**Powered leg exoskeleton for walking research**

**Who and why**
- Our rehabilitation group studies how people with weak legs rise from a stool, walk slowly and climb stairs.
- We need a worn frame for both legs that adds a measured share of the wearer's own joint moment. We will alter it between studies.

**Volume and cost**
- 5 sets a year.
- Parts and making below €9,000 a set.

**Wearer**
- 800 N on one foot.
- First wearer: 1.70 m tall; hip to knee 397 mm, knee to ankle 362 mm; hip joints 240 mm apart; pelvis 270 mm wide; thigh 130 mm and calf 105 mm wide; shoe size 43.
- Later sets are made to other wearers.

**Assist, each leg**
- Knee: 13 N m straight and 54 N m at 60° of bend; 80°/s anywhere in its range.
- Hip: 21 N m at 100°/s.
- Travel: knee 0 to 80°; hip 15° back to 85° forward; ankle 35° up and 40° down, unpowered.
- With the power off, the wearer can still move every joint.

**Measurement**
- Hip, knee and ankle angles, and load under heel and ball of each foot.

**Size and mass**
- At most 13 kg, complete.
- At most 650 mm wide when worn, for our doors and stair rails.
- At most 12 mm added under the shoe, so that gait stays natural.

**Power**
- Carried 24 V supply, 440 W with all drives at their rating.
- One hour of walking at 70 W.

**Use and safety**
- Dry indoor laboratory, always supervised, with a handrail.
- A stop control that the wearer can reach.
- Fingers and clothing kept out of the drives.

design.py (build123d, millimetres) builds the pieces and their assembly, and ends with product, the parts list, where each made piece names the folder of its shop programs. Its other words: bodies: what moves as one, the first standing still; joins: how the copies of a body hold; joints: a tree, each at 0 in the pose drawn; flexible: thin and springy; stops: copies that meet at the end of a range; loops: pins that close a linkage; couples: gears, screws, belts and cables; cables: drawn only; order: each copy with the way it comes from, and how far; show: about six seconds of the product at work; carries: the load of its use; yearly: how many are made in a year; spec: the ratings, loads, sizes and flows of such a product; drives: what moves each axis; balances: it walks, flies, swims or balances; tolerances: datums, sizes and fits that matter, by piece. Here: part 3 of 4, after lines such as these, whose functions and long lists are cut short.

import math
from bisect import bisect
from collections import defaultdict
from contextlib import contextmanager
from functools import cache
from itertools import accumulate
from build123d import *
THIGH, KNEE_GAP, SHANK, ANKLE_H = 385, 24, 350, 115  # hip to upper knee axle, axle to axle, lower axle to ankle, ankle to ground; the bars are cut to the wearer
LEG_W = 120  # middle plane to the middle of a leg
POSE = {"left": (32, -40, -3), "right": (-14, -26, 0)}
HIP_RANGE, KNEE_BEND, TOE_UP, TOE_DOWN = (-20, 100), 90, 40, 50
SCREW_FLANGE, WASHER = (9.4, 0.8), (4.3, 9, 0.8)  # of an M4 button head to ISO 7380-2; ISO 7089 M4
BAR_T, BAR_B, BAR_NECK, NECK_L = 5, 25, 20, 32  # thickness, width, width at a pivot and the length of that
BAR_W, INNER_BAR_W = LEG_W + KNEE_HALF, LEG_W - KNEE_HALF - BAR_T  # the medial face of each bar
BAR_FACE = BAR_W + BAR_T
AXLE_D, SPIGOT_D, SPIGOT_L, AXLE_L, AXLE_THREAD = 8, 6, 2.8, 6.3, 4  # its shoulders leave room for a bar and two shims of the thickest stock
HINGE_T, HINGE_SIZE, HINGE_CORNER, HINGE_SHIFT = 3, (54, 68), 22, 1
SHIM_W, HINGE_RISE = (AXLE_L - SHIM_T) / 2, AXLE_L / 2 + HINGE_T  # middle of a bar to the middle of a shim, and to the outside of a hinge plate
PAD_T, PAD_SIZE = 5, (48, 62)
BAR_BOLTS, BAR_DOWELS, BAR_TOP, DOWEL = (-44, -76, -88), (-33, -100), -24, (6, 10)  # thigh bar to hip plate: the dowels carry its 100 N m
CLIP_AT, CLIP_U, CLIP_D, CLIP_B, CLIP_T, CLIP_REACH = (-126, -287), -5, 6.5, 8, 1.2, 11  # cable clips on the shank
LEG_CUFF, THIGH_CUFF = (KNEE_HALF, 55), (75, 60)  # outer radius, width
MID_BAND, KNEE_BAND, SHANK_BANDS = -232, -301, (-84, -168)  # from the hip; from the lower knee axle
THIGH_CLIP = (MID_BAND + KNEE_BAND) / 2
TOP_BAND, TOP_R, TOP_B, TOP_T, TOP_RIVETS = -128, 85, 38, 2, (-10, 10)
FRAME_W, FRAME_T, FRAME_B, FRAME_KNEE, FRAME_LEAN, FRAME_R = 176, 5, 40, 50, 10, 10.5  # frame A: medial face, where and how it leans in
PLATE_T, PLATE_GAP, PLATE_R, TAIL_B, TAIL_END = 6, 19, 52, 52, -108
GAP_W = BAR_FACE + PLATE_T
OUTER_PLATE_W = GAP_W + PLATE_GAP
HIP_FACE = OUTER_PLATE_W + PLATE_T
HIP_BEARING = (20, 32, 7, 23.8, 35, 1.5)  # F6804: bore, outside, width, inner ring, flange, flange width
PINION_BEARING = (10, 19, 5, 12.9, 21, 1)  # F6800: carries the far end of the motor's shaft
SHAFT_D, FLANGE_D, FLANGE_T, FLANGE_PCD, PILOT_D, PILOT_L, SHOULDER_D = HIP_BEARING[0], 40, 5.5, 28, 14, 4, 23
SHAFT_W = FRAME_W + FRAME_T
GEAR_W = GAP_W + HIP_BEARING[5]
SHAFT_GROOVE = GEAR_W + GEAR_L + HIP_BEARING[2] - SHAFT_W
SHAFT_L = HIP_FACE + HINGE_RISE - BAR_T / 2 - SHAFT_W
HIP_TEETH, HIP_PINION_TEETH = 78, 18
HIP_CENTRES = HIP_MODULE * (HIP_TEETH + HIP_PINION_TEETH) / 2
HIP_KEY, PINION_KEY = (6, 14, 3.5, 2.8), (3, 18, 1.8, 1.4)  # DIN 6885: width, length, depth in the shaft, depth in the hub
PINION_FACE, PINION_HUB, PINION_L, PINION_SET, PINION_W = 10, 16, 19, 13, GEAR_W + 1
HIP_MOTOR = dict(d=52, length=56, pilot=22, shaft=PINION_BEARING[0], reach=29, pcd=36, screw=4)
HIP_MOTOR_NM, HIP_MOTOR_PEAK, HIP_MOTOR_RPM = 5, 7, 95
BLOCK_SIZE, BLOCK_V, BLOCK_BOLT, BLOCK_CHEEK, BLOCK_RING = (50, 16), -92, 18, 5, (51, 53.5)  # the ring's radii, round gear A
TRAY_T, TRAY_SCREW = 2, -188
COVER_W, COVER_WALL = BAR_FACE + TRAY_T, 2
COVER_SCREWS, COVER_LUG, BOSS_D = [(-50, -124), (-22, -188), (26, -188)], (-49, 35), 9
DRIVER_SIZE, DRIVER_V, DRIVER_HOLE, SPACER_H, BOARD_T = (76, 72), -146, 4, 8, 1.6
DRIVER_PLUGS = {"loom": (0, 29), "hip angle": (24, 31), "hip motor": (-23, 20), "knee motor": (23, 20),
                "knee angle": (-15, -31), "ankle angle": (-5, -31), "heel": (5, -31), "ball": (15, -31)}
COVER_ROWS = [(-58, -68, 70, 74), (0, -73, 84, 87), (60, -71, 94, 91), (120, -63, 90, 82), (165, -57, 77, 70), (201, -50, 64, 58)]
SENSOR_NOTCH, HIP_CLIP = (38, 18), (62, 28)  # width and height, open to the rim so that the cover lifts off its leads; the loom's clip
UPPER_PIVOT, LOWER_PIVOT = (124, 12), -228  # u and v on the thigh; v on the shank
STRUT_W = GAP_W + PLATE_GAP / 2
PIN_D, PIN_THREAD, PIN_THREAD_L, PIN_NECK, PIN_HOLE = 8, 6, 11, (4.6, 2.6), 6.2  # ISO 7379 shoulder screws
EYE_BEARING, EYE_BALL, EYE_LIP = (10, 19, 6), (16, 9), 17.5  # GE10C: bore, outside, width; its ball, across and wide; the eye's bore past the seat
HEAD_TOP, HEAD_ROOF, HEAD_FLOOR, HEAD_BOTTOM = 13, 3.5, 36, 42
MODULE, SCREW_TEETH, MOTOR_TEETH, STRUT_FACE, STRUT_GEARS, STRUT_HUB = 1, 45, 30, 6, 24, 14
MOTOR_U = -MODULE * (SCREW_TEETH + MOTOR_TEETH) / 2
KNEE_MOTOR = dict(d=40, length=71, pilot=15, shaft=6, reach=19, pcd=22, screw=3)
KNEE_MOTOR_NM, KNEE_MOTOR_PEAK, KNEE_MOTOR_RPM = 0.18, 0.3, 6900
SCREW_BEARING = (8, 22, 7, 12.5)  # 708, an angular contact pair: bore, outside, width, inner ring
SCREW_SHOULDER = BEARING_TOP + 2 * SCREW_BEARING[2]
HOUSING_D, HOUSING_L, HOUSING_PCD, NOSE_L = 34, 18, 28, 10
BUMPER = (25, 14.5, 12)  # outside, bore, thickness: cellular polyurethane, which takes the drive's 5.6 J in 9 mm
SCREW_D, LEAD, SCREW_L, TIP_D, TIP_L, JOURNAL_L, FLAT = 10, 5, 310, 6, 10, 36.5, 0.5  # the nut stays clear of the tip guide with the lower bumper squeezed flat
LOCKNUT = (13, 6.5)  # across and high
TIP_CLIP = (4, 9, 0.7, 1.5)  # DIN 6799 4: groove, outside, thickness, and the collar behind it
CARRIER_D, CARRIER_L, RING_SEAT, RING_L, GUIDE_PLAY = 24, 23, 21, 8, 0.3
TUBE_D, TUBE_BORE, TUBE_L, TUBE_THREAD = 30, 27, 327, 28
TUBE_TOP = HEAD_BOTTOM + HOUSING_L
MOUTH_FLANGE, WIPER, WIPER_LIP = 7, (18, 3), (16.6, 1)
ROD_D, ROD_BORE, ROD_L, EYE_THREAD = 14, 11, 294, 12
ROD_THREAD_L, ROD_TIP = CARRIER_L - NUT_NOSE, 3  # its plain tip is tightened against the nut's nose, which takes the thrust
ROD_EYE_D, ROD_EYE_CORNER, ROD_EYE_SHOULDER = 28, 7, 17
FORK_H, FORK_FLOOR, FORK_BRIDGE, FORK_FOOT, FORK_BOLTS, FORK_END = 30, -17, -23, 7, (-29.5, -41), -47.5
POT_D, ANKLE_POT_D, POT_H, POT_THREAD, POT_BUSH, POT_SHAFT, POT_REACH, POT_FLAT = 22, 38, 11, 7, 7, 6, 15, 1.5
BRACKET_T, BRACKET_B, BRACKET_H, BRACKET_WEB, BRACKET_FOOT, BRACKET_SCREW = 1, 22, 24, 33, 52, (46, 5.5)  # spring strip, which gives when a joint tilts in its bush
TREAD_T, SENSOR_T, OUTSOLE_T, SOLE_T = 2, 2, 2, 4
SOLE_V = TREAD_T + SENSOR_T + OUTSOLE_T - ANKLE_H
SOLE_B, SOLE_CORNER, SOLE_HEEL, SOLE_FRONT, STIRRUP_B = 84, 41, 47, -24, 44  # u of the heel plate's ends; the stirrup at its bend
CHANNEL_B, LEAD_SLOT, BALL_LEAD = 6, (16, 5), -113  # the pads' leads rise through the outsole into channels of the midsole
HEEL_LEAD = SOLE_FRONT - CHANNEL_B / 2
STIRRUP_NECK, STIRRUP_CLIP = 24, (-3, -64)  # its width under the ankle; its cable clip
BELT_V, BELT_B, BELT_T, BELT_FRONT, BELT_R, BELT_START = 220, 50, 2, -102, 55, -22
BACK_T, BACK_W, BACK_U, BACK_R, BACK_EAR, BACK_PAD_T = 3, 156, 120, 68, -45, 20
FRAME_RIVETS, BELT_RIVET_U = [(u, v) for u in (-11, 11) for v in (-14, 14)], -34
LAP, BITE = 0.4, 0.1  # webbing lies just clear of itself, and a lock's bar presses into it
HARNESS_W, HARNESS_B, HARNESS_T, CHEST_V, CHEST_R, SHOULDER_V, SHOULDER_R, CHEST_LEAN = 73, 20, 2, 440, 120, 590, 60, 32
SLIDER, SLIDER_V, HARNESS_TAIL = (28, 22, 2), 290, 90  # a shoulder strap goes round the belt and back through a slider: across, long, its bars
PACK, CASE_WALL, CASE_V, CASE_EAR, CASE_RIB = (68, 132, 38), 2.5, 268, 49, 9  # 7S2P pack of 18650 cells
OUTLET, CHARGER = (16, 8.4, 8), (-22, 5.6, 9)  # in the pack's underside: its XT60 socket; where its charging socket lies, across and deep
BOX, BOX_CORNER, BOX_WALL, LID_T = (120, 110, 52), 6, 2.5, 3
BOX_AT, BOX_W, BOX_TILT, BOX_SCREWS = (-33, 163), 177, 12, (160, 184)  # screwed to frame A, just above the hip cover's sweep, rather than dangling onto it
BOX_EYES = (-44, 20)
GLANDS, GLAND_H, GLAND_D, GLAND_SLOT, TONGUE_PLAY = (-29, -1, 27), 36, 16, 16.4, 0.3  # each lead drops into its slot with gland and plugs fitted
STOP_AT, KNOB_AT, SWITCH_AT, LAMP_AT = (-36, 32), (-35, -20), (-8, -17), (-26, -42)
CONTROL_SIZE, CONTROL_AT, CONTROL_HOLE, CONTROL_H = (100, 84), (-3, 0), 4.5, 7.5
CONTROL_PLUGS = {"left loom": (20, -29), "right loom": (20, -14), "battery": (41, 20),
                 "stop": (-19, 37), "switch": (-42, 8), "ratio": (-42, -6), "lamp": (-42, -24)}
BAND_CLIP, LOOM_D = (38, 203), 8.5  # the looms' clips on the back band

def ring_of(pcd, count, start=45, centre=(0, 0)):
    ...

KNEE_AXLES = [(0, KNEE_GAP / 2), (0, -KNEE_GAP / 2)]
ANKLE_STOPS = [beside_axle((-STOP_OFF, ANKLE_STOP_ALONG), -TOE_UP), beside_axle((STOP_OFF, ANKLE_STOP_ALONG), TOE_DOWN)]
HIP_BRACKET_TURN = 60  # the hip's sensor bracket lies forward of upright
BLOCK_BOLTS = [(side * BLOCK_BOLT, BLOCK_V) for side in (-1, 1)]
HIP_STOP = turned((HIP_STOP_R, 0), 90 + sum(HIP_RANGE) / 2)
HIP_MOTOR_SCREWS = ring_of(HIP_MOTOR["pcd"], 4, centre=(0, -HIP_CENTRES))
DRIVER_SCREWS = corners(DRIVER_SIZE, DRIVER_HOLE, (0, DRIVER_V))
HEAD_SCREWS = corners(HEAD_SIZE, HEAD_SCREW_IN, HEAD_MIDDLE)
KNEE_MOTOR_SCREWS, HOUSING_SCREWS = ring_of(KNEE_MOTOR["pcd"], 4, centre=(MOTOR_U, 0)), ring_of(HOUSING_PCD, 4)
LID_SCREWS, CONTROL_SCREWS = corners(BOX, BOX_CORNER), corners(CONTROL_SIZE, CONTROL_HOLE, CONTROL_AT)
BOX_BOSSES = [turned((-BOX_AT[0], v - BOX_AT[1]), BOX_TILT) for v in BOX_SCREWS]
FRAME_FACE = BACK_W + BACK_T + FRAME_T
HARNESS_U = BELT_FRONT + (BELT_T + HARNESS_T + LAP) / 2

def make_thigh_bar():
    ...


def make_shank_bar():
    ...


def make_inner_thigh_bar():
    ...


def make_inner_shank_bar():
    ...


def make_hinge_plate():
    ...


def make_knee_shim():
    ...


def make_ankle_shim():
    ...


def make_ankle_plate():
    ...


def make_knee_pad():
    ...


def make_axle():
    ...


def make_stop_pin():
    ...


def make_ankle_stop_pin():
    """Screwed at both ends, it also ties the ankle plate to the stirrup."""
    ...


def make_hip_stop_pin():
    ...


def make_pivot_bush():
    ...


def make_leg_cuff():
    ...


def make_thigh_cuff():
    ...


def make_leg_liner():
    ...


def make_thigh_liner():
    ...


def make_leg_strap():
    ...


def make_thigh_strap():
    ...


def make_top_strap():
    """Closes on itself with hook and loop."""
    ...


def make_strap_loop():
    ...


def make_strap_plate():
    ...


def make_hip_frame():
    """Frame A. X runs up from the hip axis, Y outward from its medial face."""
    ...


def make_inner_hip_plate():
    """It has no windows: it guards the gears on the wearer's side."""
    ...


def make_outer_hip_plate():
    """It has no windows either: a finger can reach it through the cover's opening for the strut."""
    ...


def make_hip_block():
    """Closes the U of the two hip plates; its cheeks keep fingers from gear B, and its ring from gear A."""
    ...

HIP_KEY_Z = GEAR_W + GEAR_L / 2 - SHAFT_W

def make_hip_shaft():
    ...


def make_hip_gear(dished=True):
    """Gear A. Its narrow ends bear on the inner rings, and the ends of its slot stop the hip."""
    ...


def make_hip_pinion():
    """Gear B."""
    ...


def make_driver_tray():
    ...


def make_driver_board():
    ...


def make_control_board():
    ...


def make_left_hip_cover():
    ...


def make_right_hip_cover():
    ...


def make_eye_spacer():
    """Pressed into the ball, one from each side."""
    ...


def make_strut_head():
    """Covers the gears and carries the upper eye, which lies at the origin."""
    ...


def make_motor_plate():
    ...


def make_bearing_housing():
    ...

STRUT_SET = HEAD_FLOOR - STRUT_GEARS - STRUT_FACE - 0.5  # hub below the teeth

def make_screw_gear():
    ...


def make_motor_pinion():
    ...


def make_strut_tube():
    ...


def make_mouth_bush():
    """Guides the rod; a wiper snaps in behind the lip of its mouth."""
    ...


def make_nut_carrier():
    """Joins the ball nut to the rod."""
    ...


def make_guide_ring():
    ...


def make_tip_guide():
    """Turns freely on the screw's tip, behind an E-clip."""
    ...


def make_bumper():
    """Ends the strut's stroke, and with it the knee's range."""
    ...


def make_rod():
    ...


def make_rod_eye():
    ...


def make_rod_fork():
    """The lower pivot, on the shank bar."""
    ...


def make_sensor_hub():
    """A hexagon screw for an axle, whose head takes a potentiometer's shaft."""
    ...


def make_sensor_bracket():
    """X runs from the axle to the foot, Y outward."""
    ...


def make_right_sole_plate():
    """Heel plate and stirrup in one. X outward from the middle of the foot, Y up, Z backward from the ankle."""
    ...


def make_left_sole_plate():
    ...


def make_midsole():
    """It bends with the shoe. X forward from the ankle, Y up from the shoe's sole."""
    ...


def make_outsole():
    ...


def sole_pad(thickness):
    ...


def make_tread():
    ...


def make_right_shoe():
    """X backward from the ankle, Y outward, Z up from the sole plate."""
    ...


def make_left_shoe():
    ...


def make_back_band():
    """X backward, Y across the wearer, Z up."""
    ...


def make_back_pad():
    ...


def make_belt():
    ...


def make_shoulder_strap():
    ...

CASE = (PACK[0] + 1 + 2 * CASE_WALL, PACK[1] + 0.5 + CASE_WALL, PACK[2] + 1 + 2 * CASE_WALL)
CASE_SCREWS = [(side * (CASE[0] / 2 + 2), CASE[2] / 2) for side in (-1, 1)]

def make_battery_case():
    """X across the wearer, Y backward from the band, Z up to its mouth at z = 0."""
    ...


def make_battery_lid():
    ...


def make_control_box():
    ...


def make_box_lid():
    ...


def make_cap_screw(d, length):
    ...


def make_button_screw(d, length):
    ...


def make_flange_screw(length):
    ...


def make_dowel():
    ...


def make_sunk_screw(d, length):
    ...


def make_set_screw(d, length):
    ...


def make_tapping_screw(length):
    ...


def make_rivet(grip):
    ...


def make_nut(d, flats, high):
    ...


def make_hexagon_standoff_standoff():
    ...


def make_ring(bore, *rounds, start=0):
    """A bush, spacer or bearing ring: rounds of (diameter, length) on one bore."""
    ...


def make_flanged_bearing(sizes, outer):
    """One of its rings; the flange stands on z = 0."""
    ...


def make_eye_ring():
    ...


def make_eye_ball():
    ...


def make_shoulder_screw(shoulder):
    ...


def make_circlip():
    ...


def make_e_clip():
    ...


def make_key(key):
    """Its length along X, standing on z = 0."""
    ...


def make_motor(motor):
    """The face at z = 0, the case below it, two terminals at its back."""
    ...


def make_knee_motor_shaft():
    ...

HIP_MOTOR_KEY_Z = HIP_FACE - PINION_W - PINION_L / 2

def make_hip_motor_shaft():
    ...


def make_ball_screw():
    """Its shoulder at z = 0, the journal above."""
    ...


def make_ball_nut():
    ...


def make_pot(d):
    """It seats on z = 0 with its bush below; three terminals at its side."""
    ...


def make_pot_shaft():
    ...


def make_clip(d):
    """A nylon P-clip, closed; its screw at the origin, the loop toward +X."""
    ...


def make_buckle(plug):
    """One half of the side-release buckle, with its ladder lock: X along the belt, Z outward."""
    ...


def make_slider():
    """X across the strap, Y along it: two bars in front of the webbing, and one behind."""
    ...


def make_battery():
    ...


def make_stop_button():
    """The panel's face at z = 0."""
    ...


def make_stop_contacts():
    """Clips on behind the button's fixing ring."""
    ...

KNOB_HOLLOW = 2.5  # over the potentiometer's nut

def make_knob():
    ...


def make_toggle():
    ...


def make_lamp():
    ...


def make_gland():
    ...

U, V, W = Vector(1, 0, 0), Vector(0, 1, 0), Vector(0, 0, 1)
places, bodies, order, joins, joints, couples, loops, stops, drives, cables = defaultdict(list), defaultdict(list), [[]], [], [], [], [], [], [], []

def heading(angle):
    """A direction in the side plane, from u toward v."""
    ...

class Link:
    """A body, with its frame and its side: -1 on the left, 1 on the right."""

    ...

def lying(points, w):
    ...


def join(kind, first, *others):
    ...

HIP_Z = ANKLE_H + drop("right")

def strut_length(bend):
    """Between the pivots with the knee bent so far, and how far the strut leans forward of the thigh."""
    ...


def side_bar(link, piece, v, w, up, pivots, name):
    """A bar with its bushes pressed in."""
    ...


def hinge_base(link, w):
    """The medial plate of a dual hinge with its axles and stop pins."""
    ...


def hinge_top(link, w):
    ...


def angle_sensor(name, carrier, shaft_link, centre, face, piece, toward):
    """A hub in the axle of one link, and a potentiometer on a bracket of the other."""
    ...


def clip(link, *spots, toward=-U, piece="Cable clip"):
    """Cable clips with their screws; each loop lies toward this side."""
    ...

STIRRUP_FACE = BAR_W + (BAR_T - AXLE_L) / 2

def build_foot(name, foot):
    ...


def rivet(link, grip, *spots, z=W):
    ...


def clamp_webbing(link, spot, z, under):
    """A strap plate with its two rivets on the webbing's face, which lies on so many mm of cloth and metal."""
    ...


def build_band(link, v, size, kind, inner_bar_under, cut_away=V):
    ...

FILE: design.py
def build_hip(name, waist, thigh, pinion):
    """Gear A and its shaft belong to the waist; the plates, the motor and gear B to the thigh."""
    mesh = 270 - POSE[name][0]  # where gear B stands, seen from the hip axis
    phase = heading(mesh + 180 + 180 / HIP_PINION_TEETH + (mesh - 90) * HIP_TEETH / HIP_PINION_TEETH + POSE[name][0])

    def bearing(kind, shaft_link, v, w, z):
        outer = thigh.put(f"{kind} bearing outer ring", (0, v, w), z=z, step=False)
        thigh.bring([outer, shaft_link.put(f"{kind} bearing inner ring", (0, v, w), z=z, step=False)], z, 12)
        return outer

    inner = thigh.put("Inner hip plate", (0, 0, BAR_FACE + PLATE_T / 2), y=V)
    join("press", inner, bearing("Hip", waist, 0, GAP_W, W), bearing("Pinion", pinion, -HIP_CENTRES, GAP_W, W))
    join("press", inner, *thigh.put("Dowel", *((0, v, BAR_W) for v in BAR_DOWELS), way=-W, travel=10))
    thigh.put("Hip block", (0, BLOCK_V, STRUT_W), y=V)
    thigh.screw("Screw M5x14", *lying(BLOCK_BOLTS, BAR_FACE), z=-W)
    shaft = waist.put("Hip shaft", (0, 0, SHAFT_W), x=V, way=-W, travel=50)
    waist.put("Hip key", (0, SHAFT_D / 2 - HIP_KEY[2], SHAFT_W + HIP_KEY_Z), x=W, z=V, way=V, travel=10)
    wheel = waist.put("Hip gear", (0, 0, GEAR_W), x=V)
    join("press", shaft, wheel)
    pin = thigh.put("Hip stop pin", (*HIP_STOP, STRUT_W))
    with thigh.group(f"{name} hip motor"):
        outer = thigh.put("Outer hip plate", (0, 0, OUTER_PLATE_W + PLATE_T / 2), y=V)
        join("press", outer, bearing("Hip", waist, 0, OUTER_PLATE_W, -W))
        at = lambda r, w: (phase.X * r, phase.Y * r - HIP_CENTRES, w)
        with thigh.group(f"{name} keyed motor"):
            motor = [thigh.put("Hip motor", at(0, HIP_FACE), x=V, z=-W, step=False), pinion.put("Hip motor shaft", at(0, HIP_FACE), x=phase, z=-W, step=False)]
            thigh.bring(motor, W, 30)
            pinion.put("Pinion key", at(HIP_MOTOR["shaft"] / 2 - PINION_KEY[2], HIP_FACE - HIP_MOTOR_KEY_Z), x=W, z=phase, way=phase, travel=6)
        thigh.screw("Screw M4x10", *lying(HIP_MOTOR_SCREWS, OUTER_PLATE_W), z=-W)
        small = pinion.put("Hip pinion", at(0, PINION_W), x=phase, way=-W, travel=30)
        pinion.screw("Set screw M3x3", at(-HIP_MOTOR["shaft"] / 2 - 3, PINION_W + PINION_SET), z=-phase, travel=6)
    thigh.screw("Screw M5x14", *lying(BLOCK_BOLTS, HIP_FACE))
    join("snap", shaft, waist.put("Circlip", (0, 0, SHAFT_W + SHAFT_GROOVE + 0.05), travel=10))
    angle_sensor(f"{name} hip", thigh, waist, (0, 0), HIP_FACE, "Potentiometer", HIP_BRACKET_TURN)

    clip(thigh, (*HIP_CLIP, HIP_FACE), piece="Loom clip")

    ratio = HIP_TEETH / HIP_PINION_TEETH
    stops.extend({"joint": f"{name} hip", "at": limit - POSE[name][0], "between": [wheel, pin]} for limit in HIP_RANGE)
    thigh.hinge(f"{name} hip motor", pinion, thigh.point(0, -HIP_CENTRES, STRUT_W))
    couples.append({"follows": f"{name} hip motor", "drive": f"{name} hip", "ratio": ratio, "between": [small, wheel]})
    drives.append({"joint": f"{name} hip", "by": motor, "rated": round(0.97 * ratio * HIP_MOTOR_NM), "peak": round(0.97 * ratio * HIP_MOTOR_PEAK), "speed": round(6 * HIP_MOTOR_RPM / ratio), "brake": False})


def eye_bearing(link, v, eye, pivot):
    """The ring belongs to the strut; the ball and its spacers stay with the pin of the other link."""
    pin_side = Link(pivot.name, link.frame, link.side)
    ring, ball = (owner.put(piece, (0, v, STRUT_W), step=False) for owner, piece in ((link, "Eye ring"), (pin_side, "Eye ball")))
    link.bring([ring, ball], W * link.side, 15)
    join("press", eye, ring)
    for z in (W, -W):
        join("press", ball, pin_side.put("Eye spacer", (0, v, STRUT_W + z.Z * EYE_BALL[1] / 2), z=z, way=z, travel=12))


def build_strut(name, strut, length, thigh, shank):
    rod, screw, rotor = (strut.moved(f"{name} {part}") for part in ("rod", "screw", "knee motor"))
    on_axis = lambda depth, u=0: (u, -depth, STRUT_W)
    up, down = dict(z=V, way=V), dict(z=V, way=-V)
    carrier_top = length - ROD_EYE_SHOULDER - ROD_L + ROD_THREAD_L - CARRIER_L

    with strut.group(f"{name} ball screw"):
        housing = strut.put("Bearing housing", on_axis(HEAD_BOTTOM), **up)
        for depth in (SCREW_SHOULDER, SCREW_SHOULDER - SCREW_BEARING[2]):
            strut.bring([strut.put("Screw bearing outer ring", on_axis(depth), z=V, step=False), screw.put("Screw bearing inner ring", on_axis(depth), z=V, step=False)], V, 20)
        unit = [screw.put("Ball screw", on_axis(SCREW_SHOULDER), z=V, step=False), rod.put("Ball nut", on_axis(carrier_top), z=V, step=False)]
        upper_bumper = strut.put("Bumper", on_axis(TUBE_TOP + NOSE_L + BUMPER[2] / 2), **down)
        join("glue", housing, upper_bumper)
        strut.bring(unit, -V, 70)
    strut.put("Motor plate", on_axis(HEAD_BOTTOM), **up)
    strut.screw("Screw M3x12", *((u, -HEAD_FLOOR, STRUT_W + w) for u, w in HOUSING_SCREWS), z=V)
    wheel = screw.put("Screw gear", on_axis(STRUT_GEARS), **up)
    screw.put("Locknut", on_axis(STRUT_GEARS), **up)
    set_depth = STRUT_GEARS + STRUT_FACE + STRUT_SET / 2
    screw.screw("Set screw M3x3", on_axis(set_depth, SCREW_BEARING[0] / 2 - FLAT + 3), z=U)
    motor = [strut.put("Knee motor", on_axis(HEAD_BOTTOM, MOTOR_U), z=V, step=False), rotor.put("Knee motor shaft", on_axis(HEAD_BOTTOM, MOTOR_U), x=-U, z=V, step=False)]
    strut.bring(motor, -V, 30)
    strut.screw("Screw M3x10", *((u, -HEAD_FLOOR, STRUT_W + w) for u, w in KNEE_MOTOR_SCREWS), z=V)
    small = rotor.put("Motor pinion", on_axis(STRUT_GEARS, MOTOR_U), x=-U, **up)
    rotor.screw("Set screw M3x4", on_axis(set_depth, MOTOR_U - KNEE_MOTOR["shaft"] / 2 + FLAT - 4), z=-U)
    eye_bearing(strut, 0, strut.put("Strut head", on_axis(0), **up), thigh)
    strut.screw("Cap screw M3x12", *((u, -HEAD_BOTTOM, STRUT_W + w) for u, w in HEAD_SCREWS), z=-V)
    tip = SCREW_SHOULDER + SCREW_L + TIP_L
    screw.put("Tip guide", on_axis(tip - TIP_L + 0.1), **down)
    join("snap", unit[0], screw.put("E-clip", on_axis(tip + TIP_CLIP[2] + 0.025), z=V, way=-U, travel=10))
    rod.put("Guide ring", on_axis(carrier_top), travel=200, **down)
    carrier = rod.put("Nut carrier", on_axis(carrier_top), travel=200, **down)
    lower_bumper = rod.put("Bumper", on_axis(carrier_top + CARRIER_L + BUMPER[2] / 2), travel=200, **down)
    join("glue", carrier, lower_bumper)
    rod.put("Rod", on_axis(length - ROD_EYE_SHOULDER), travel=200, **down)
    strut.put("Strut tube", on_axis(TUBE_TOP), travel=length, **down)
    with strut.group(f"{name} mouth", way=-V, travel=280):
        mouth = strut.put("Mouth bush", on_axis(TUBE_TOP + TUBE_L), **down)
        join("snap", mouth, strut.put("Wiper", on_axis(TUBE_TOP + TUBE_L + MOUTH_FLANGE - WIPER_LIP[1]), travel=10, **down))
    eye_bearing(rod, -length, rod.put("Rod eye", on_axis(length), **down), shank)

    axis, gearing = strut.way(V), SCREW_TEETH / MOTOR_TEETH
    joints.append({"name": f"{name} knee strut", "type": "slide", "on": strut.name, "moves": rod.name, "at": strut.point(*on_axis(TUBE_TOP + TUBE_L)), "axis": -axis,
                   "range": [round(strut_length(bend)[0] - length, 2) for bend in (KNEE_BEND, 0)]})
    stops.extend({"joint": joints[-1]["name"], "at": at, "between": pair} for at, pair in zip(joints[-1]["range"], ([unit[1], upper_bumper], [lower_bumper, mouth])))
    strut.hinge(screw.name, screw, strut.point(*on_axis(SCREW_SHOULDER)), axis)
    strut.hinge(rotor.name, rotor, strut.point(*on_axis(HEAD_BOTTOM, MOTOR_U)), axis)
    couples.append({"follows": screw.name, "drive": f"{name} knee strut", "ratio": 360 / LEAD, "between": unit, "unit": True})
    couples.append({"follows": rotor.name, "drive": screw.name, "ratio": -gearing, "between": [small, wheel]})
    thrust = lambda torque: round(0.88 * 2 * math.pi * torque * gearing / LEAD * 1000, -1)
    drives.append({"joint": f"{name} knee strut", "by": motor, "rated": thrust(KNEE_MOTOR_NM), "peak": thrust(KNEE_MOTOR_PEAK), "speed": round(KNEE_MOTOR_RPM / 60 / gearing * LEAD, -1), "brake": False})
    return rod

def build_leg(name, side):
    thigh_at, shank_at, foot_at = POSE[name]
    bend, toe_up, Name = thigh_at - shank_at, foot_at - shank_at, name.capitalize()
    length, lean = strut_length(bend)
    waist = Link("waist", Pos(0, 0, HIP_Z), side)
    thigh = waist.moved(f"{name} thigh", forward=thigh_at)
    knee = thigh.moved(f"{name} knee hinge", v=-THIGH, forward=-bend / 2).moved(f"{name} knee hinge", v=-KNEE_GAP / 2)
    shank = knee.moved(f"{name} shank", v=-KNEE_GAP / 2, forward=-bend / 2)
    foot = shank.moved(f"{name} foot", v=-SHANK, forward=toe_up)
    strut = thigh.moved(f"{name} strut", *UPPER_PIVOT, forward=lean)
    outer, inner = BAR_W + BAR_T / 2, INNER_BAR_W + BAR_T / 2

    with waist.group(f"{name} leg", travel=60):
        hinge_base(knee, outer)
        thigh_bar = side_bar(thigh, "Thigh bar", -THIGH, outer, V, [0], f"{name} thigh bar")
        shank_bar = side_bar(shank, "Shank bar", 0, outer, -V, [0, SHANK], f"{name} shank bar")
        hinge_top(knee, outer)
        knee.screw("Flange screw M4x5", (*KNEE_AXLES[1], outer + HINGE_RISE))
        angle_sensor(f"{name} knee", thigh, knee, (0, -THIGH), BAR_FACE, "Potentiometer", 0)
        join("glue", f"Hinge plate-{len(places['Hinge plate']) - 1}", knee.put("Knee pad", (0, 0, outer - HINGE_RISE - PAD_T / 2), y=V, way=-W))

        clip(shank, *((CLIP_U, v, BAR_FACE) for v in CLIP_AT))

        with foot.group(f"{name} foot", way=-W, travel=12):
            ankle_pins = build_foot(name, foot)
        foot.put("Ankle shim", (0, 0, outer + SHIM_W), y=V, travel=10)
        foot.put("Ankle plate", (0, 0, outer + HINGE_RISE - HINGE_T / 2), y=V)
        foot.screw("Flange screw M4x5", *lying(ANKLE_STOPS, outer + HINGE_RISE))
        angle_sensor(f"{name} ankle", shank, foot, (0, -SHANK), BAR_FACE, "Ankle potentiometer", 0)

        with thigh.group(f"{name} hip unit"):
            build_hip(name, waist, thigh, thigh.moved(f"{name} hip pinion"))
        thigh.screw("Screw M5x10", *((0, v, BAR_W) for v in BAR_BOLTS), z=-W)

        thigh.put("Driver tray", (0, 0, BAR_FACE + TRAY_T / 2), y=V)
        thigh.put("Standoff", *lying(DRIVER_SCREWS, COVER_W))
        thigh.screw("Screw M3x5", *lying(DRIVER_SCREWS, BAR_FACE), z=-W)
        thigh.screw("Screw M4x6", (0, TRAY_SCREW, COVER_W))
        thigh.put("Top strap", (0, TOP_BAND, BAR_W - TOP_R), y=W, way=-W)
        thigh.put("Washer", *((0, TOP_BAND + off, BAR_W - TOP_T) for off in TOP_RIVETS), z=-W, way=-W, travel=10)
        rivet(thigh, TRAY_T + BAR_T + TOP_T + WASHER[2], *((0, TOP_BAND + off, COVER_W) for off in TOP_RIVETS))
        thigh.put("Driver board", (0, DRIVER_V, COVER_W + SPACER_H), x=U * -side)
        thigh.screw("Screw M3x5", *lying(DRIVER_SCREWS, COVER_W + SPACER_H + BOARD_T))

        build_band(thigh, MID_BAND, THIGH_CUFF, "Thigh", False)
        leg_cuffs = [(thigh, KNEE_BAND, -V), *((shank, v, V) for v in SHANK_BANDS)]
        with knee.group(f"{name} inner hinge", way=-W):
            hinge_base(knee, inner)
            side_bar(thigh, "Inner thigh bar", -THIGH, inner, V, [0], f"{name} inner thigh bar")
            side_bar(shank, "Inner shank bar", 0, inner, -V, [0], f"{name} inner shank bar")
            plate = hinge_top(knee, inner)
            knee.screw("Flange screw M4x5", *lying(KNEE_AXLES, inner + HINGE_RISE))
            join("glue", plate, knee.put("Knee pad", (0, 0, inner + HINGE_RISE + PAD_T / 2), y=V))
        for link, v, toward_knee in leg_cuffs:
            build_band(link, v, LEG_CUFF, "Leg", True, toward_knee)

        with strut.group(f"{name} strut", way=U, travel=90):
            rod = build_strut(name, strut, length, thigh, shank)
        thigh.screw("Upper strut pin", (*UPPER_PIVOT, GAP_W), travel=45)
        thigh.screw("Pin nut", (*UPPER_PIVOT, BAR_FACE), z=-W)
        shank.put("Rod fork", (0, LOWER_PIVOT, BAR_FACE), x=U * -side, way=-U)
        shank.screw("Screw M5x12", *((0, LOWER_PIVOT + v, BAR_FACE + FORK_FOOT) for v in FORK_BOLTS))
        shank.screw("Lower strut pin", (0, LOWER_PIVOT, BAR_FACE), travel=45)
        shank.screw("Pin nut", (0, LOWER_PIVOT, BAR_W), z=-W, travel=15)
        clip(thigh, (CLIP_U, THIGH_CLIP, BAR_FACE))
        thigh.put(f"{Name} hip cover", (0, 0, COVER_W), travel=100)
        thigh.screw("Cover screw", *lying([*COVER_SCREWS, COVER_LUG], BAR_FACE), z=-W)
        waist.put("Hip frame", (0, 0, FRAME_W), x=V, y=W, way=-W)
        waist.screw("Sunk screw M4x10", *lying(ring_of(FLANGE_PCD, 4), FRAME_W), z=-W)
    rivet(waist, FRAME_T + BACK_T, *((u, BELT_V + v, FRAME_FACE) for u, v in FRAME_RIVETS))

    waist.hinge(f"{name} hip", thigh, waist.point(0, 0, STRUT_W), range=[limit - thigh_at for limit in HIP_RANGE])
    half = [-bend / 2, (KNEE_BEND - bend) / 2]
    thigh.hinge(f"{name} upper knee", knee, thigh.point(0, -THIGH, outer), [0, -1, 0], range=half)
    knee.hinge(f"{name} lower knee", shank, shank.point(0, 0, outer), [0, -1, 0], range=half)
    shank.hinge(f"{name} ankle", foot, foot.point(0, 0, outer), range=[-TOE_DOWN - toe_up, TOE_UP - toe_up], lifted=True,
                holds_by="load")
    thigh.hinge(f"{name} strut pivot", strut, strut.point(0, 0, STRUT_W))
    couples.append({"follows": f"{name} lower knee", "drive": f"{name} upper knee", "ratio": 1, "between": [shank_bar, thigh_bar]})
    loops.append({"between": [rod.name, shank.name], "at": shank.point(0, LOWER_PIVOT, STRUT_W), "axis": [0, 1, 0], "type": "ball"})
    stops.extend({"joint": f"{name} ankle", "at": at, "between": [shank_bar, pin]} for at, pin in zip((TOE_UP - toe_up, -TOE_DOWN - toe_up), ankle_pins))
    return waist, thigh, shank, foot, strut


def build_box(waist):
    box = waist.moved("waist", *BOX_AT, forward=BOX_TILT)
    floor, face = BOX_W + BOX_WALL, BOX_W + BOX[2] + LID_T
    box.put("Control box", (0, 0, BOX_W), travel=40)
    box.screw("Cap screw M4x20", *lying(BOX_BOSSES, floor), travel=60)
    box.put("Control board", (*CONTROL_AT, floor + CONTROL_H), travel=50)
    box.screw("Tapping screw", *lying(CONTROL_SCREWS, floor + CONTROL_H + BOARD_T), travel=50)
    for v in GLANDS:
        with box.group(f"gland {GLANDS.index(v) + 1}"):
            box.put("Cable gland", (BOX[0] / 2, v, BOX_W + GLAND_H), x=W, z=U, way=U)
            box.put("Gland nut", (BOX[0] / 2 - BOX_WALL, v, BOX_W + GLAND_H), x=W, z=-U, way=-U, travel=12)
    with box.group("box lid"):
        lid = box.put("Box lid", (0, 0, face - LID_T))
        box.put("Stop button", (*STOP_AT, face), travel=45)
        box.put("Stop button nut", (*STOP_AT, face - LID_T), z=-W, way=-W, travel=40)
        box.put("Stop contacts", (*STOP_AT, face), way=-W)
        knob = box.moved("ratio knob")
        pot = [link.put(piece, (*KNOB_AT, face - LID_T), x=x, z=-W, step=False) for link, piece, x in ((box, "Potentiometer", V), (knob, "Potentiometer shaft", U))]
        box.bring(pot, -W, 25)
        box.put("Sensor nut", (*KNOB_AT, face))
        join("press", pot[1], knob.put("Knob", (*KNOB_AT, face - LID_T + POT_BUSH + 1 - KNOB_HOLLOW)))
        box.put("Main switch", (*SWITCH_AT, face), way=-W)
        box.put("Switch nut", (*SWITCH_AT, face))
        join("glue", lid, box.put("Lamp", (*LAMP_AT, face - LID_T - 1), way=-W))
    box.screw("Tapping screw", *lying(LID_SCREWS, face))
    box.hinge("assist ratio", knob, box.point(*KNOB_AT, face), range=[-150, 150], holds_by=pot)
    return box


def build_waist(left, right):
    back = BACK_U + BACK_T
    with left.group("belt", way=-U):
        spot = (BELT_FRONT - 1.5 * BELT_T, BELT_V, 0)
        halves = [left.put(piece, spot, x=-W, z=-U, step=False) for piece in ("Buckle socket", "Buckle plug")]
        left.bring(halves, -U, 30)
        belts = [waist.put("Belt", (0, BELT_V, 0), y=W, in_place="threaded") for waist in (right, left)]
    for waist, belt, half in zip((right, left), belts, halves):
        clamp_webbing(waist, (BELT_RIVET_U, BELT_V, BACK_W + BACK_T + BELT_T), W, BACK_T + BELT_T)
        join("clamp", belt, half)
        harness = waist.put("Shoulder strap", (0, 0, HARNESS_W), y=V, in_place="threaded")
        clamp_webbing(waist, (back + HARNESS_T, BELT_V, HARNESS_W), U, BACK_T + HARNESS_T)
        join("clamp", harness, waist.put("Strap slider", (HARNESS_U - (HARNESS_T + LAP) / 2, SLIDER_V, HARNESS_W), x=W, z=-U, along=harness))
        clip(waist, (*BAND_CLIP, BACK_W + BACK_T), toward=-V, piece="Loom clip")
    mouth = CASE_V + CASE[1] / 2
    upright = dict(x=W, z=V)
    left.put("Battery case", (back, mouth, 0), way=U, **upright)
    left.screw("Screw M3x8", *((back + 5, BELT_V + v, side * CASE_EAR) for side in (-1, 1) for v in TOP_RIVETS), z=U)
    left.put("Battery", (back + CASE[2] / 2, mouth - CASE[1] + CASE_WALL, 0), way=V, travel=140, **upright)
    left.put("Battery lid", (back, mouth, 0), way=V, **upright)
    left.screw("Tapping screw", *((back + u, mouth + LID_T, w) for w, u in CASE_SCREWS), z=V)
    join("glue", "Back band-1", left.put("Back pad", (0, BELT_V, 0), z=V, way=V, travel=70))


Link("waist", Pos(0, 0, HIP_Z), -1).put("Back band", (0, BELT_V, 0), z=V)
legs = {name: build_leg(name, side) for name, side in (("left", -1), ("right", 1))}
build_waist(legs["left"][0], legs["right"][0])
control_box = build_box(legs["left"][0])

# ==== Electrics
# 24 V rail: the 25.2 V pack, with its own 25 A fuse and charging socket -> battery lead, 2 x 2.5 mm2 sheathed -> 20 A fuse on the control board.
# Motor rail, 24 V 18 A: fuse -> relay for 30 A DC -> a 10 A fuse and a loom a leg (4 x 0.75 mm2, 9 A, 14.5 A peak, with 11 screened signal cores) -> that leg's driver board.
#   The pack takes what the motors feed back; past 31.5 V, as when the relay is open, a brake chopper on the control board does.
#   The relay's coil is fed through the main switch and the stop button's contacts, and the controller closes it once a resistor has charged the rail.
#   The same contacts open the bridges past relay and controller, and the controller arms only after it has seen the rail fall. Unpowered, the wearer back-drives the joints.
# Logic rail, 5 V 1 A: main switch -> converter -> controller, lamp and assist-ratio potentiometer. Each driver board makes its own 5 V, and a second, limited 5 V for its sensors.
# Knee motor (6 A, 10 A peak) and hip motor (3 A, 4.5 A peak): a four-quadrant bridge each on the leg's driver board, with a shunt in the motor's lead and a trip of its own,
#   by a twisted pair of 1 mm2. There are no brakes and no encoders. The controller slows each strut over the last 10 mm of its stroke.
# Hip, knee and ankle potentiometers, heel and ball force pads: a shielded three-core lead each to the 12-bit converter on the leg's driver board.
BATTERY_LEAD_D, BATTERY_CORE_D, MOTOR_LEAD_D, SENSOR_LEAD_D, WIRE_D, CORD_D, PLUG_H = 8, 3.2, 3.5, 2.5, 1.5, 4, 8


def cable(d, *through, finish="black rubber"):
    cables.append({"d": d, "finish": finish, "through": [[link.name, link.point(*at), link.way(Vector(way).normalized())] for link, at, way in through]})


def wire_leg(name, thigh, shank, foot, strut):
    """The leads that leave one driver board. Returns the way of its loom, from the cover's notch on."""
    plug = lambda lead: (DRIVER_PLUGS[lead][0] * -thigh.side, DRIVER_V + DRIVER_PLUGS[lead][1], COVER_W + SPACER_H + BOARD_T + PLUG_H)
    pot_w, motor_back, rise = BRACKET_H + POT_H / 2, HIP_FACE + HIP_MOTOR["length"] - 6, CLIP_T + CLIP_D / 2
    cable(MOTOR_LEAD_D, (thigh, plug("hip motor"), W), (thigh, (0, -HIP_CENTRES - HIP_MOTOR["d"] / 2 - 3, motor_back), V))
    cable(MOTOR_LEAD_D, (thigh, plug("knee motor"), (0, -0.5, 1)), (thigh, (plug("knee motor")[0] / 2 + 14, -158, 224), (1, -0.6, 0)), (thigh, (62, -166, 221), (1, 0.8, -0.1)),
          (strut, (MOTOR_U - KNEE_MOTOR["d"] / 2 - 3, 6 - HEAD_BOTTOM - KNEE_MOTOR["length"], STRUT_W), (0.5, 1, -0.3)))
    lug = heading(180 + HIP_BRACKET_TURN)
    cable(SENSOR_LEAD_D, (thigh, plug("hip angle"), W), (thigh, (-36, -88, 236), (-0.2, 1, 0.2)), (thigh, (-34, -42, 245), (0.4, 1, 0)), (thigh, (*tuple(lug * (POT_D / 2 + 3.5))[:2], HIP_FACE + pot_w), -lug))

    # The loops at knee and ankle are long enough for the knee bent to its stop and the toe pointed down.
    thigh_at, shank_at, foot_at = POSE[name]
    knee_loop, ankle_loop = 22 + 0.3 * (KNEE_BEND - thigh_at + shank_at), 56 + 0.6 * (foot_at - shank_at)
    ahead = heading(180 - (foot_at - shank_at) / 2)
    for lead, (du, dw) in (("knee angle", (1.3, 1.3)), ("ankle angle", (-1.3, 1.3)), ("heel", (1.3, -1.3)), ("ball", (-1.3, -1.3))):
        u, w = CLIP_U - CLIP_REACH + du, BAR_FACE + rise + dw
        out = [(thigh, plug(lead), -V), (thigh, (0.8 * plug(lead)[0], -COVER_ROWS[-1][0], COVER_W + SENSOR_NOTCH[1] - 5), (0, -1, -0.1)), (thigh, (u, MID_BAND - 12, w + 6), (-0.1, -1, -0.1)),
               (thigh, (u, THIGH_CLIP, w), -V), (thigh, (u - 3, KNEE_BAND + 10, w + 7), (-0.2, -1, 0.1))]
        down = [*out, (thigh, (u - knee_loop, 10 - THIGH, w + 7), (-0.1, -1, 0)), (shank, (u - 0.8 * knee_loop, -24, w + 7), (0.3, -1, 0)), (shank, (u, SHANK_BANDS[0] - 16, w + 6), (0.1, -1, -0.1)),
                (shank, (u, CLIP_AT[0], w), -V), (shank, (u, SHANK_BANDS[1] + 16, w + 6), -V), (shank, (u - 2, LOWER_PIVOT, w + 4), -V), (shank, (u, CLIP_AT[1], w), -V)]
        if lead == "knee angle":
            cable(SENSOR_LEAD_D, *out, (thigh, (-30, 20 - THIGH, 210), -V), (thigh, (-POT_D / 2 - 3.5, -THIGH, BAR_FACE + pot_w), U))
        elif lead == "ankle angle":
            cable(SENSOR_LEAD_D, *down, (shank, (-37, 20 - SHANK, 206), (-0.1, -1, 0.3)), (shank, (-ANKLE_POT_D / 2 - 3.5, -SHANK, BAR_FACE + pot_w), U))
        else:
            gap_u, level, pad = HEEL_LEAD + du, SOLE_V + SOLE_T / 2, SOLE_V - OUTSOLE_T
            to_heel = [(foot, (gap_u, level, LEG_W + 10), -W), (foot, (HEEL_LEAD, pad, LEG_W - 4), (0, -0.5, -1))]
            to_ball = [(foot, (gap_u, level, LEG_W + 11), -W), (foot, (gap_u - 11, level, LEG_W), -U), (foot, (BALL_LEAD + 10, level, LEG_W), -U), (foot, (BALL_LEAD - 4, pad, LEG_W), (-1, -0.5, 0))]
            cable(SENSOR_LEAD_D, *down, (shank, (ahead.X * ankle_loop + du, ahead.Y * ankle_loop - SHANK, w + 2), W.cross(ahead)),
                  (foot, (STIRRUP_CLIP[0] - CLIP_REACH + du, STIRRUP_CLIP[1], STIRRUP_FACE + rise), -V), (foot, (gap_u - 2, SOLE_V + 18, STIRRUP_FACE), (-0.2, -1, -0.5)),
                  (foot, (gap_u, level, LEG_W + SOLE_B / 2), -W), *(to_heel if lead == "heel" else to_ball))
    u, w = HIP_CLIP[0] - CLIP_REACH, HIP_FACE + CLIP_T + LOOM_D / 2
    return [(thigh, (u + 2, 60, w + 1), (-0.1, -1, 0)), (thigh, (u, HIP_CLIP[1], w), -V), (thigh, (40, -50, 241), (-0.1, -1, 0.1)), (thigh, (22, -106, 237), (-0.8, -0.8, -0.5)), (thigh, plug("loom"), (-0.15, 0, -1))]


def wire_waist(box, left, right):
    board = lambda name: (CONTROL_AT[0] + CONTROL_PLUGS[name][0], CONTROL_AT[1] + CONTROL_PLUGS[name][1], BOX_W + BOX_WALL + CONTROL_H + BOARD_T + PLUG_H)
    gland = lambda v: [(box, (BOX[0] / 2 + u, v, BOX_W + GLAND_H), U) for u in (-10, 26)]
    through = lambda name, v: [(box, board(name), (0.5, (v - board(name)[1]) / 25, 0.75)), *gland(v)]
    held = (BAND_CLIP[0], BAND_CLIP[1] - CLIP_REACH, BACK_W + BACK_T + CLIP_T + LOOM_D / 2)
    back, low = BACK_U + BACK_T + 8, BELT_V - BELT_B / 2 - 14
    # Each loom hangs in a loop that lets its hip reach both stops.
    cable(LOOM_D, *through("left loom", GLANDS[0]), (left, (86, 118, 242), (0.4, 0.1, 1)), (left, (119, 97, 278), (0.9, -1, 0)), (left, (124, 48, 244), (-0.7, -0.6, -1)), *wire_leg("left", *legs["left"][1:]))
    cable(LOOM_D, *through("right loom", GLANDS[1]), (left, (104, 142, 165), (0.7, 0.4, -1)), (left, (back, low - 10, 60), -W), (right, (back, low, 70), W), (right, (98, held[1] - 2, 148), (-1, 0, 1)), (right, held, -U),
          (right, (-20, held[1] - 5, 187), (-1, -0.2, 0.2)), (right, (-82, 134, 212), (0, -1, 0.35)), (right, (-42, 94, 226), U), (right, (4, 100, 226), (1, -0.1, 0)), *wire_leg("right", *legs["right"][1:]))
    floor = (BACK_U + BACK_T + CASE[2] / 2, CASE_V - CASE[1] / 2 + CASE_WALL, 0)
    cable(BATTERY_LEAD_D, *gland(GLANDS[2]), (left, (118, 166, 168), (0.7, 0.1, -1)), (left, (floor[0], low - 22, 42), -W), (left, floor, V))
    for side, colour in ((-1, "black"), (1, "red")):  # its cores, from the XT60 plug to the end of the sheath
        cable(BATTERY_CORE_D, (box, Vector(board("battery")) + V * side * OUTLET[0] / 4, (-0.3, 0.2, 1)), gland(GLANDS[2] + side * BATTERY_CORE_D / 2)[0], finish=f"{colour} plastic")
    # The lid's wires fold back inside the box, so that the lid lifts far enough to unplug them.
    face = BOX_W + BOX[2] + LID_T
    for name, at, fold, colour in (("stop", (STOP_AT[0] + 6, STOP_AT[1], face - 32), (36, 40), "yellow"), ("switch", (SWITCH_AT[0] + 5, SWITCH_AT[1], face - LID_T - 14), (36, 18), "red"),
                                   ("ratio", (KNOB_AT[0], KNOB_AT[1] + POT_D / 2 + 3, face - LID_T - POT_H / 2), (18, 4), "grey"), ("lamp", (*LAMP_AT, face - LID_T - 5), (28, -42), "red")):
        for off, finish in zip((-2, 2, 0), (colour, "black", "white")[:3 if name == "ratio" else 2]):
            start, end = Vector(board(name)) + V * off, Vector(at) + (U if name == "ratio" else V) * off
            cable(WIRE_D, (box, start, (0.5, 0, 1)), (box, (fold[0] - 14, (start.Y + fold[1] + off) / 2, face - 21), U), (box, (fold[0], fold[1] + off, face - 15), W),
                  (box, (fold[0] - 14, (end.Y + 3 * (fold[1] + off)) / 4, face - 9), -U), (box, end, (-1, -(name == "ratio"), -(name == "stop"))), finish=f"{finish} plastic")
    for u, waist in zip(BOX_EYES, (right, left)):  # the box's lanyard, tied to the shoulder straps
        eye, knot = (u, BOX[1] / 2 + 8, BOX_W + BOX[2] / 2), (HARNESS_U - HARNESS_T, CHEST_V - 40, HARNESS_W)
        way = (waist.point(*knot) - box.point(*eye)).normalized()
        cables.append({"d": CORD_D, "finish": "#3a3b44 fabric", "through": [["waist", box.point(*eye), way], ["waist", waist.point(*knot), way]]})


wire_waist(control_box, legs["left"][0], legs["right"][0])


def copies(piece, shape):
    return [place * shape for place in places[piece]]


if __name__ == "__main__":
    assembly = Compound(children=[
        *copies("Back band", make_back_band()),  # Back band
        *copies("Back pad", make_back_pad()),  # Back pad
        *copies("Belt", make_belt()),  # Belt
        *copies("Shoulder strap", make_shoulder_strap()),  # Shoulder strap
        *copies("Battery case", make_battery_case()),  # Battery case
        *copies("Battery lid", make_battery_lid()),  # Battery lid
        *copies("Control box", make_control_box()),  # Control box
        *copies("Box lid", make_box_lid()),  # Box lid
        *copies("Control board", make_control_board()),  # Control board
        *copies("Hip frame", make_hip_frame()),  # Hip frame
        *copies("Hip shaft", make_hip_shaft()),  # Hip shaft
        *copies("Hip gear", make_hip_gear()),  # Hip gear
        *copies("Hip pinion", make_hip_pinion()),  # Hip pinion
        *copies("Inner hip plate", make_inner_hip_plate()),  # Inner hip plate
        *copies("Outer hip plate", make_outer_hip_plate()),  # Outer hip plate
        *copies("Hip block", make_hip_block()),  # Hip block
        *copies("Driver tray", make_driver_tray()),  # Driver tray
        *copies("Driver board", make_driver_board()),  # Driver board
        *copies("Left hip cover", make_left_hip_cover()),  # Left hip cover
        *copies("Right hip cover", make_right_hip_cover()),  # Right hip cover
        *copies("Thigh bar", make_thigh_bar()),  # Thigh bar
        *copies("Shank bar", make_shank_bar()),  # Shank bar
        *copies("Inner thigh bar", make_inner_thigh_bar()),  # Inner thigh bar
        *copies("Inner shank bar", make_inner_shank_bar()),  # Inner shank bar
        *copies("Hinge plate", make_hinge_plate()),  # Hinge plate
        *copies("Ankle plate", make_ankle_plate()),  # Ankle plate
        *copies("Knee shim", make_knee_shim()),  # Knee shim
        *copies("Ankle shim", make_ankle_shim()),  # Ankle shim
        *copies("Axle", make_axle()),  # Axle
        *copies("Stop pin", make_stop_pin()),  # Stop pin
        *copies("Ankle stop pin", make_ankle_stop_pin()),  # Ankle stop pin
        *copies("Hip stop pin", make_hip_stop_pin()),  # Hip stop pin
        *copies("Pivot bush", make_pivot_bush()),  # Pivot bush
        *copies("Knee pad", make_knee_pad()),  # Knee pad
        *copies("Leg cuff", make_leg_cuff()),  # Leg cuff
        *copies("Thigh cuff", make_thigh_cuff()),  # Thigh cuff
        *copies("Leg liner", make_leg_liner()),  # Leg liner
        *copies("Thigh liner", make_thigh_liner()),  # Thigh liner
        *copies("Leg strap", make_leg_strap()),  # Leg strap
        *copies("Thigh strap", make_thigh_strap()),  # Thigh strap
        *copies("Top strap", make_top_strap()),  # Top strap
        *copies("Strap loop", make_strap_loop()),  # Strap loop
        *copies("Strap plate", make_strap_plate()),  # Strap plate
        *copies("Strut head", make_strut_head()),  # Strut head
        *copies("Motor plate", make_motor_plate()),  # Motor plate
        *copies("Bearing housing", make_bearing_housing()),  # Bearing housing
        *copies("Screw gear", make_screw_gear()),  # Screw gear
        *copies("Motor pinion", make_motor_pinion()),  # Motor pinion
        *copies("Strut tube", make_strut_tube()),  # Strut tube
        *copies("Mouth bush", make_mouth_bush()),  # Mouth bush
        *copies("Nut carrier", make_nut_carrier()),  # Nut carrier
        *copies("Guide ring", make_guide_ring()),  # Guide ring
        *copies("Bumper", make_bumper()),  # Bumper
        *copies("Tip guide", make_tip_guide()),  # Tip guide
        *copies("Rod", make_rod()),  # Rod
        *copies("Rod eye", make_rod_eye()),  # Rod eye
        *copies("Eye spacer", make_eye_spacer()),  # Eye spacer
        *copies("Rod fork", make_rod_fork()),  # Rod fork
        *copies("Sensor hub", make_sensor_hub()),  # Sensor hub
        *copies("Sensor bracket", make_sensor_bracket()),  # Sensor bracket
        *copies("Left sole plate", make_left_sole_plate()),  # Left sole plate
        *copies("Right sole plate", make_right_sole_plate()),  # Right sole plate
        *copies("Midsole", make_midsole()),  # Midsole
        *copies("Outsole", make_outsole()),  # Outsole
        *copies("Tread", make_tread()),  # Tread
        *copies("Left shoe", make_left_shoe()),  # Left shoe
        *copies("Right shoe", make_right_shoe()),  # Right shoe
        *copies("Knee motor", make_motor(KNEE_MOTOR)),  # Knee motor
        *copies("Knee motor shaft", make_knee_motor_shaft()),  # Knee motor shaft
        *copies("Hip motor", make_motor(HIP_MOTOR)),  # Hip motor
        *copies("Hip motor shaft", make_hip_motor_shaft()),  # Hip motor shaft
        *copies("Ball screw", make_ball_screw()),  # Ball screw
        *copies("Ball nut", make_ball_nut()),  # Ball nut
        *copies("Screw bearing inner ring", make_ring(SCREW_BEARING[0], (SCREW_BEARING[3], SCREW_BEARING[2]))),  # Screw bearing inner ring
        *copies("Screw bearing outer ring", make_ring(SCREW_BEARING[3] + 0.6, SCREW_BEARING[1:3])),  # Screw bearing outer ring
        *copies("Hip bearing inner ring", make_flanged_bearing(HIP_BEARING, outer=False)),  # Hip bearing inner ring
        *copies("Hip bearing outer ring", make_flanged_bearing(HIP_BEARING, outer=True)),  # Hip bearing outer ring
        *copies("Pinion bearing inner ring", make_flanged_bearing(PINION_BEARING, outer=False)),  # Pinion bearing inner ring
        *copies("Pinion bearing outer ring", make_flanged_bearing(PINION_BEARING, outer=True)),  # Pinion bearing outer ring
        *copies("Eye ring", make_eye_ring()),  # Eye ring
        *copies("Eye ball", make_eye_ball()),  # Eye ball
        *copies("Dowel", make_dowel()),  # Dowel
        *copies("Upper strut pin", make_shoulder_screw(PLATE_GAP + PLATE_T)),  # Upper strut pin
        *copies("Lower strut pin", make_shoulder_screw(FORK_H)),  # Lower strut pin
        *copies("Pin nut", make_nut(PIN_THREAD, 10, 5.2)),  # Pin nut
        *copies("E-clip", make_e_clip()),  # E-clip
        *copies("Locknut", make_nut(SCREW_BEARING[0], *LOCKNUT)),  # Locknut
        *copies("Circlip", make_circlip()),  # Circlip
        *copies("Hip key", make_key(HIP_KEY)),  # Hip key
        *copies("Pinion key", make_key(PINION_KEY)),  # Pinion key
        *copies("Potentiometer", make_pot(POT_D)),  # Potentiometer
        *copies("Potentiometer shaft", make_pot_shaft()),  # Potentiometer shaft
        *copies("Ankle potentiometer", make_pot(ANKLE_POT_D)),  # Ankle potentiometer
        *copies("Ankle potentiometer shaft", make_pot_shaft()),  # Ankle potentiometer shaft
        *copies("Sensor nut", make_nut(POT_THREAD, 10, 2.5)),  # Sensor nut
        *copies("Sole sensor", sole_pad(SENSOR_T)),  # Sole sensor
        *copies("Battery", make_battery()),  # Battery
        *copies("Stop button", make_stop_button()),  # Stop button
        *copies("Stop contacts", make_stop_contacts()),  # Stop contacts
        *copies("Stop button nut", make_ring(16, (20, 4))),  # Stop button nut
        *copies("Knob", make_knob()),  # Knob
        *copies("Main switch", make_toggle()),  # Main switch
        *copies("Switch nut", make_nut(6, 8, 1.6)),  # Switch nut
        *copies("Wiper", make_ring(ROD_D - 0.3, WIPER)),  # Wiper
        *copies("Lamp", make_lamp()),  # Lamp
        *copies("Cable gland", make_gland()),  # Cable gland
        *copies("Gland nut", make_nut(GLAND_D, 22, 5)),  # Gland nut
        *copies("Buckle socket", make_buckle(plug=False)),  # Buckle socket
        *copies("Buckle plug", make_buckle(plug=True)),  # Buckle plug
        *copies("Strap slider", make_slider()),  # Strap slider
        *copies("Cable clip", make_clip(CLIP_D)),  # Cable clip
        *copies("Loom clip", make_clip(LOOM_D)),  # Loom clip
        *copies("Standoff", make_hexagon_standoff_standoff()),  # Standoff
        *copies("Tapping screw", make_tapping_screw(9.5)),  # Tapping screw
        *copies("Cover screw", make_tapping_screw(13)),  # Cover screw
        *copies("Cap screw M3x12", make_cap_screw(3, 12)),  # Cap screw M3x12
        *copies("Cap screw M4x20", make_cap_screw(4, 20)),  # Cap screw M4x20
        *copies("Screw M3x5", make_button_screw(3, 5)),  # Screw M3x5
        *copies("Screw M3x6", make_button_screw(3, 6)),  # Screw M3x6
        *copies("Screw M3x8", make_button_screw(3, 8)),  # Screw M3x8
        *copies("Screw M3x10", make_button_screw(3, 10)),  # Screw M3x10
        *copies("Screw M3x12", make_button_screw(3, 12)),  # Screw M3x12
        *copies("Flange screw M4x5", make_flange_screw(5)),  # Flange screw M4x5
        *copies("Flange screw M4x6", make_flange_screw(6)),  # Flange screw M4x6
        *copies("Screw M4x6", make_button_screw(4, 6)),  # Screw M4x6
        *copies("Screw M4x10", make_button_screw(4, 10)),  # Screw M4x10
        *copies("Screw M5x10", make_button_screw(5, 10)),  # Screw M5x10
        *copies("Screw M5x12", make_button_screw(5, 12)),  # Screw M5x12
        *copies("Screw M5x14", make_button_screw(5, 14)),  # Screw M5x14
        *copies("Set screw M3x3", make_set_screw(3, 3)),  # Set screw M3x3
        *copies("Set screw M3x4", make_set_screw(3, 4)),  # Set screw M3x4
        *copies("Sunk screw M4x10", make_sunk_screw(4, 10)),  # Sunk screw M4x10
        *copies("Washer", make_ring(WASHER[0], WASHER[1:])),  # Washer
        *copies("Rivet 4x6.5", make_rivet(6.5)),  # Rivet 4x6.5
        *copies("Rivet 4x7", make_rivet(7)),  # Rivet 4x7
        *copies("Rivet 4x8", make_rivet(8)),  # Rivet 4x8
        *copies("Rivet 4x9.5", make_rivet(9.5)),  # Rivet 4x9.5
        *copies("Rivet 4x9.8", make_rivet(9.8)),  # Rivet 4x9.8
        *copies("Rivet 4x11.5", make_rivet(11.5)),  # Rivet 4x11.5
    ])


def tapped(d, pitch, start, end, at=(0, 0), male=False):
    return {"male": male, "d": d, "pitch": pitch, "from": [*at, start], "to": [*at, end]}


def studded(d, pitch, start, end):
    return tapped(d, pitch, start, end, male=True)

def motor_threads(motor, pitch):
    return [tapped(motor["screw"], pitch, 0, -6, at) for at in ring_of(motor["pcd"], 4)]


def pose(left, right):
    """Joint values for (hip flexion, knee bend, toe up) of each leg."""
    move = {}
    for name, (hip, bend, toe_up) in (("left", left), ("right", right)):
        thigh, shank, foot = POSE[name]
        move |= {f"{name} hip": hip - thigh, f"{name} knee strut": round(strut_length(bend)[0] - strut_length(thigh - shank)[0], 1), f"{name} ankle": toe_up - foot + shank}
    return move


AXLE_BORE = [tapped(AXLE_THREAD, 0.7, AXLE_L / 2 + SPIGOT_L, -AXLE_L / 2 - SPIGOT_L)]
KNEE_MOTOR_NAME = "DC motor 40 x 71, graphite brushes, 24 V 150 W, 6 A, 0.18 N m, 6900 rpm"
HIP_MOTOR_NAME = "flat DC gear motor 52 x 56, 24 V 70 W, 3 A, 5 N m, 95 rpm"
BALL_SCREW_NAME = f"ball screw and nut 10 x 5, thread {SCREW_L} long, nut with M17 x 1 nose, 3 kN"
SCREW_BEARING_NAME = "angular contact ball bearing 708, 8 x 22 x 7, for pairing back to back, 3 kN along its axis"
HIP_BEARING_NAME = "flanged ball bearing F6804-ZZ, 20 x 32 x 7"
PINION_BEARING_NAME = "flanged ball bearing F6800-ZZ, 10 x 19 x 5"
EYE_BEARING_NAME = "spherical plain bearing GE10C, 10 x 19 x 9, PTFE lined, 8.6 kN"
BUCKLE_NAME = "side-release buckle for 50 mm webbing, a ladder-lock clip in each half, acetal"
STOP_NAME = "emergency stop button 16 mm, 30 mm head, twist release, 1 NC, 24 V 3 A"
POT_NAME = "conductive-plastic rotary potentiometer 22 mm, 10k linear, 5 V, D shaft 15, M7"
ANKLE_POT_NAME = "conductive-plastic rotary potentiometer 38 mm, 10k linear, 5 V, D shaft 15, M7"

product = {
    "name": "Lower limb assist exoskeleton",
    "yearly": 5,
    "pieces": {
        "Back band": {"folder": "back_band", "material": "aluminium 6061-T6", "finish": "black paint"},
        "Back pad": {"folder": "back_pad", "material": "foam", "finish": "black foam"},
        "Belt": {"folder": "belt", "material": "fabric", "finish": "black fabric"},
        "Shoulder strap": {"folder": "shoulder_strap", "material": "fabric", "finish": "#3a3b44 fabric"},
        "Battery case": {"folder": "battery_case", "material": "PA12", "finish": "#2e2f36 plastic"},
        "Battery lid": {"folder": "battery_lid", "material": "PA12", "finish": "#2e2f36 plastic"},
        "Control box": {"folder": "control_box", "material": "PA12", "finish": "#cfe0f2 paint"},
        "Box lid": {"folder": "box_lid", "material": "PA12", "finish": "#cfe0f2 paint"},
        "Control board": {"folder": "control_board", "material": "FR4", "finish": "green plastic"},
        "Hip frame": {"folder": "hip_frame", "material": "aluminium 5052-H32", "finish": "black paint"},
        "Hip shaft": {"folder": "hip_shaft", "material": "alloy steel 42CrMo4", "finish": "blackened steel", "threads": [tapped(AXLE_THREAD, 0.7, SHAFT_L, SHAFT_L - 6.5)]},
        "Hip gear": {"folder": "hip_gear", "material": "alloy steel 42CrMo4", "finish": "blackened steel"},
        "Hip pinion": {"folder": "hip_pinion", "material": "alloy steel 42CrMo4", "finish": "blackened steel"},
        "Inner hip plate": {"folder": "inner_hip_plate", "material": "aluminium 6061-T6", "finish": "#1e1e22 anodised"},
        "Outer hip plate": {"folder": "outer_hip_plate", "material": "aluminium 6061-T6", "finish": "#1e1e22 anodised"},
        "Hip block": {"folder": "hip_block", "material": "aluminium 6061-T6", "finish": "#1e1e22 anodised"},
        "Driver tray": {"folder": "driver_tray", "material": "aluminium 5052-H32", "finish": "#1e1e22 anodised"},
        "Driver board": {"folder": "driver_board", "material": "FR4", "finish": "green plastic"},
        "Left hip cover": {"folder": "left_hip_cover", "material": "PA12", "finish": "#36353b plastic"},
        "Right hip cover": {"folder": "right_hip_cover", "material": "PA12", "finish": "#36353b plastic"},
        "Thigh bar": {"folder": "thigh_bar", "material": "aluminium 7075-T6", "finish": "#5d5c63 anodised"},
        "Shank bar": {"folder": "shank_bar", "material": "aluminium 7075-T6", "finish": "#5d5c63 anodised"},
        "Inner thigh bar": {"folder": "inner_thigh_bar", "material": "aluminium 7075-T6", "finish": "#5d5c63 anodised"},
        "Inner shank bar": {"folder": "inner_shank_bar", "material": "aluminium 7075-T6", "finish": "#5d5c63 anodised"},
        "Hinge plate": {"folder": "hinge_plate", "material": "aluminium 6061-T6", "finish": "#1e1e22 anodised"},
        "Ankle plate": {"folder": "ankle_plate", "material": "aluminium 6061-T6", "finish": "#1e1e22 anodised"},
        "Knee shim": {"folder": "knee_shim", "material": "acetal (POM)", "finish": "black plastic"},
        "Ankle shim": {"folder": "ankle_shim", "material": "acetal (POM)", "finish": "black plastic"},
        "Axle": {"folder": "axle", "material": "alloy steel 42CrMo4", "finish": "blackened steel", "threads": AXLE_BORE},
        "Ankle stop pin": {"folder": "ankle_stop_pin", "material": "stainless steel 303", "finish": "stainless steel", "threads": AXLE_BORE},
        "Stop pin": {"folder": "stop_pin", "material": "stainless steel 303", "finish": "stainless steel"},
        "Hip stop pin": {"folder": "hip_stop_pin", "material": "stainless steel 303", "finish": "stainless steel"},
        "Pivot bush": {"folder": "pivot_bush", "material": "phosphor bronze", "finish": "bronze"},
        "Knee pad": {"folder": "knee_pad", "material": "foam", "finish": "black foam"},
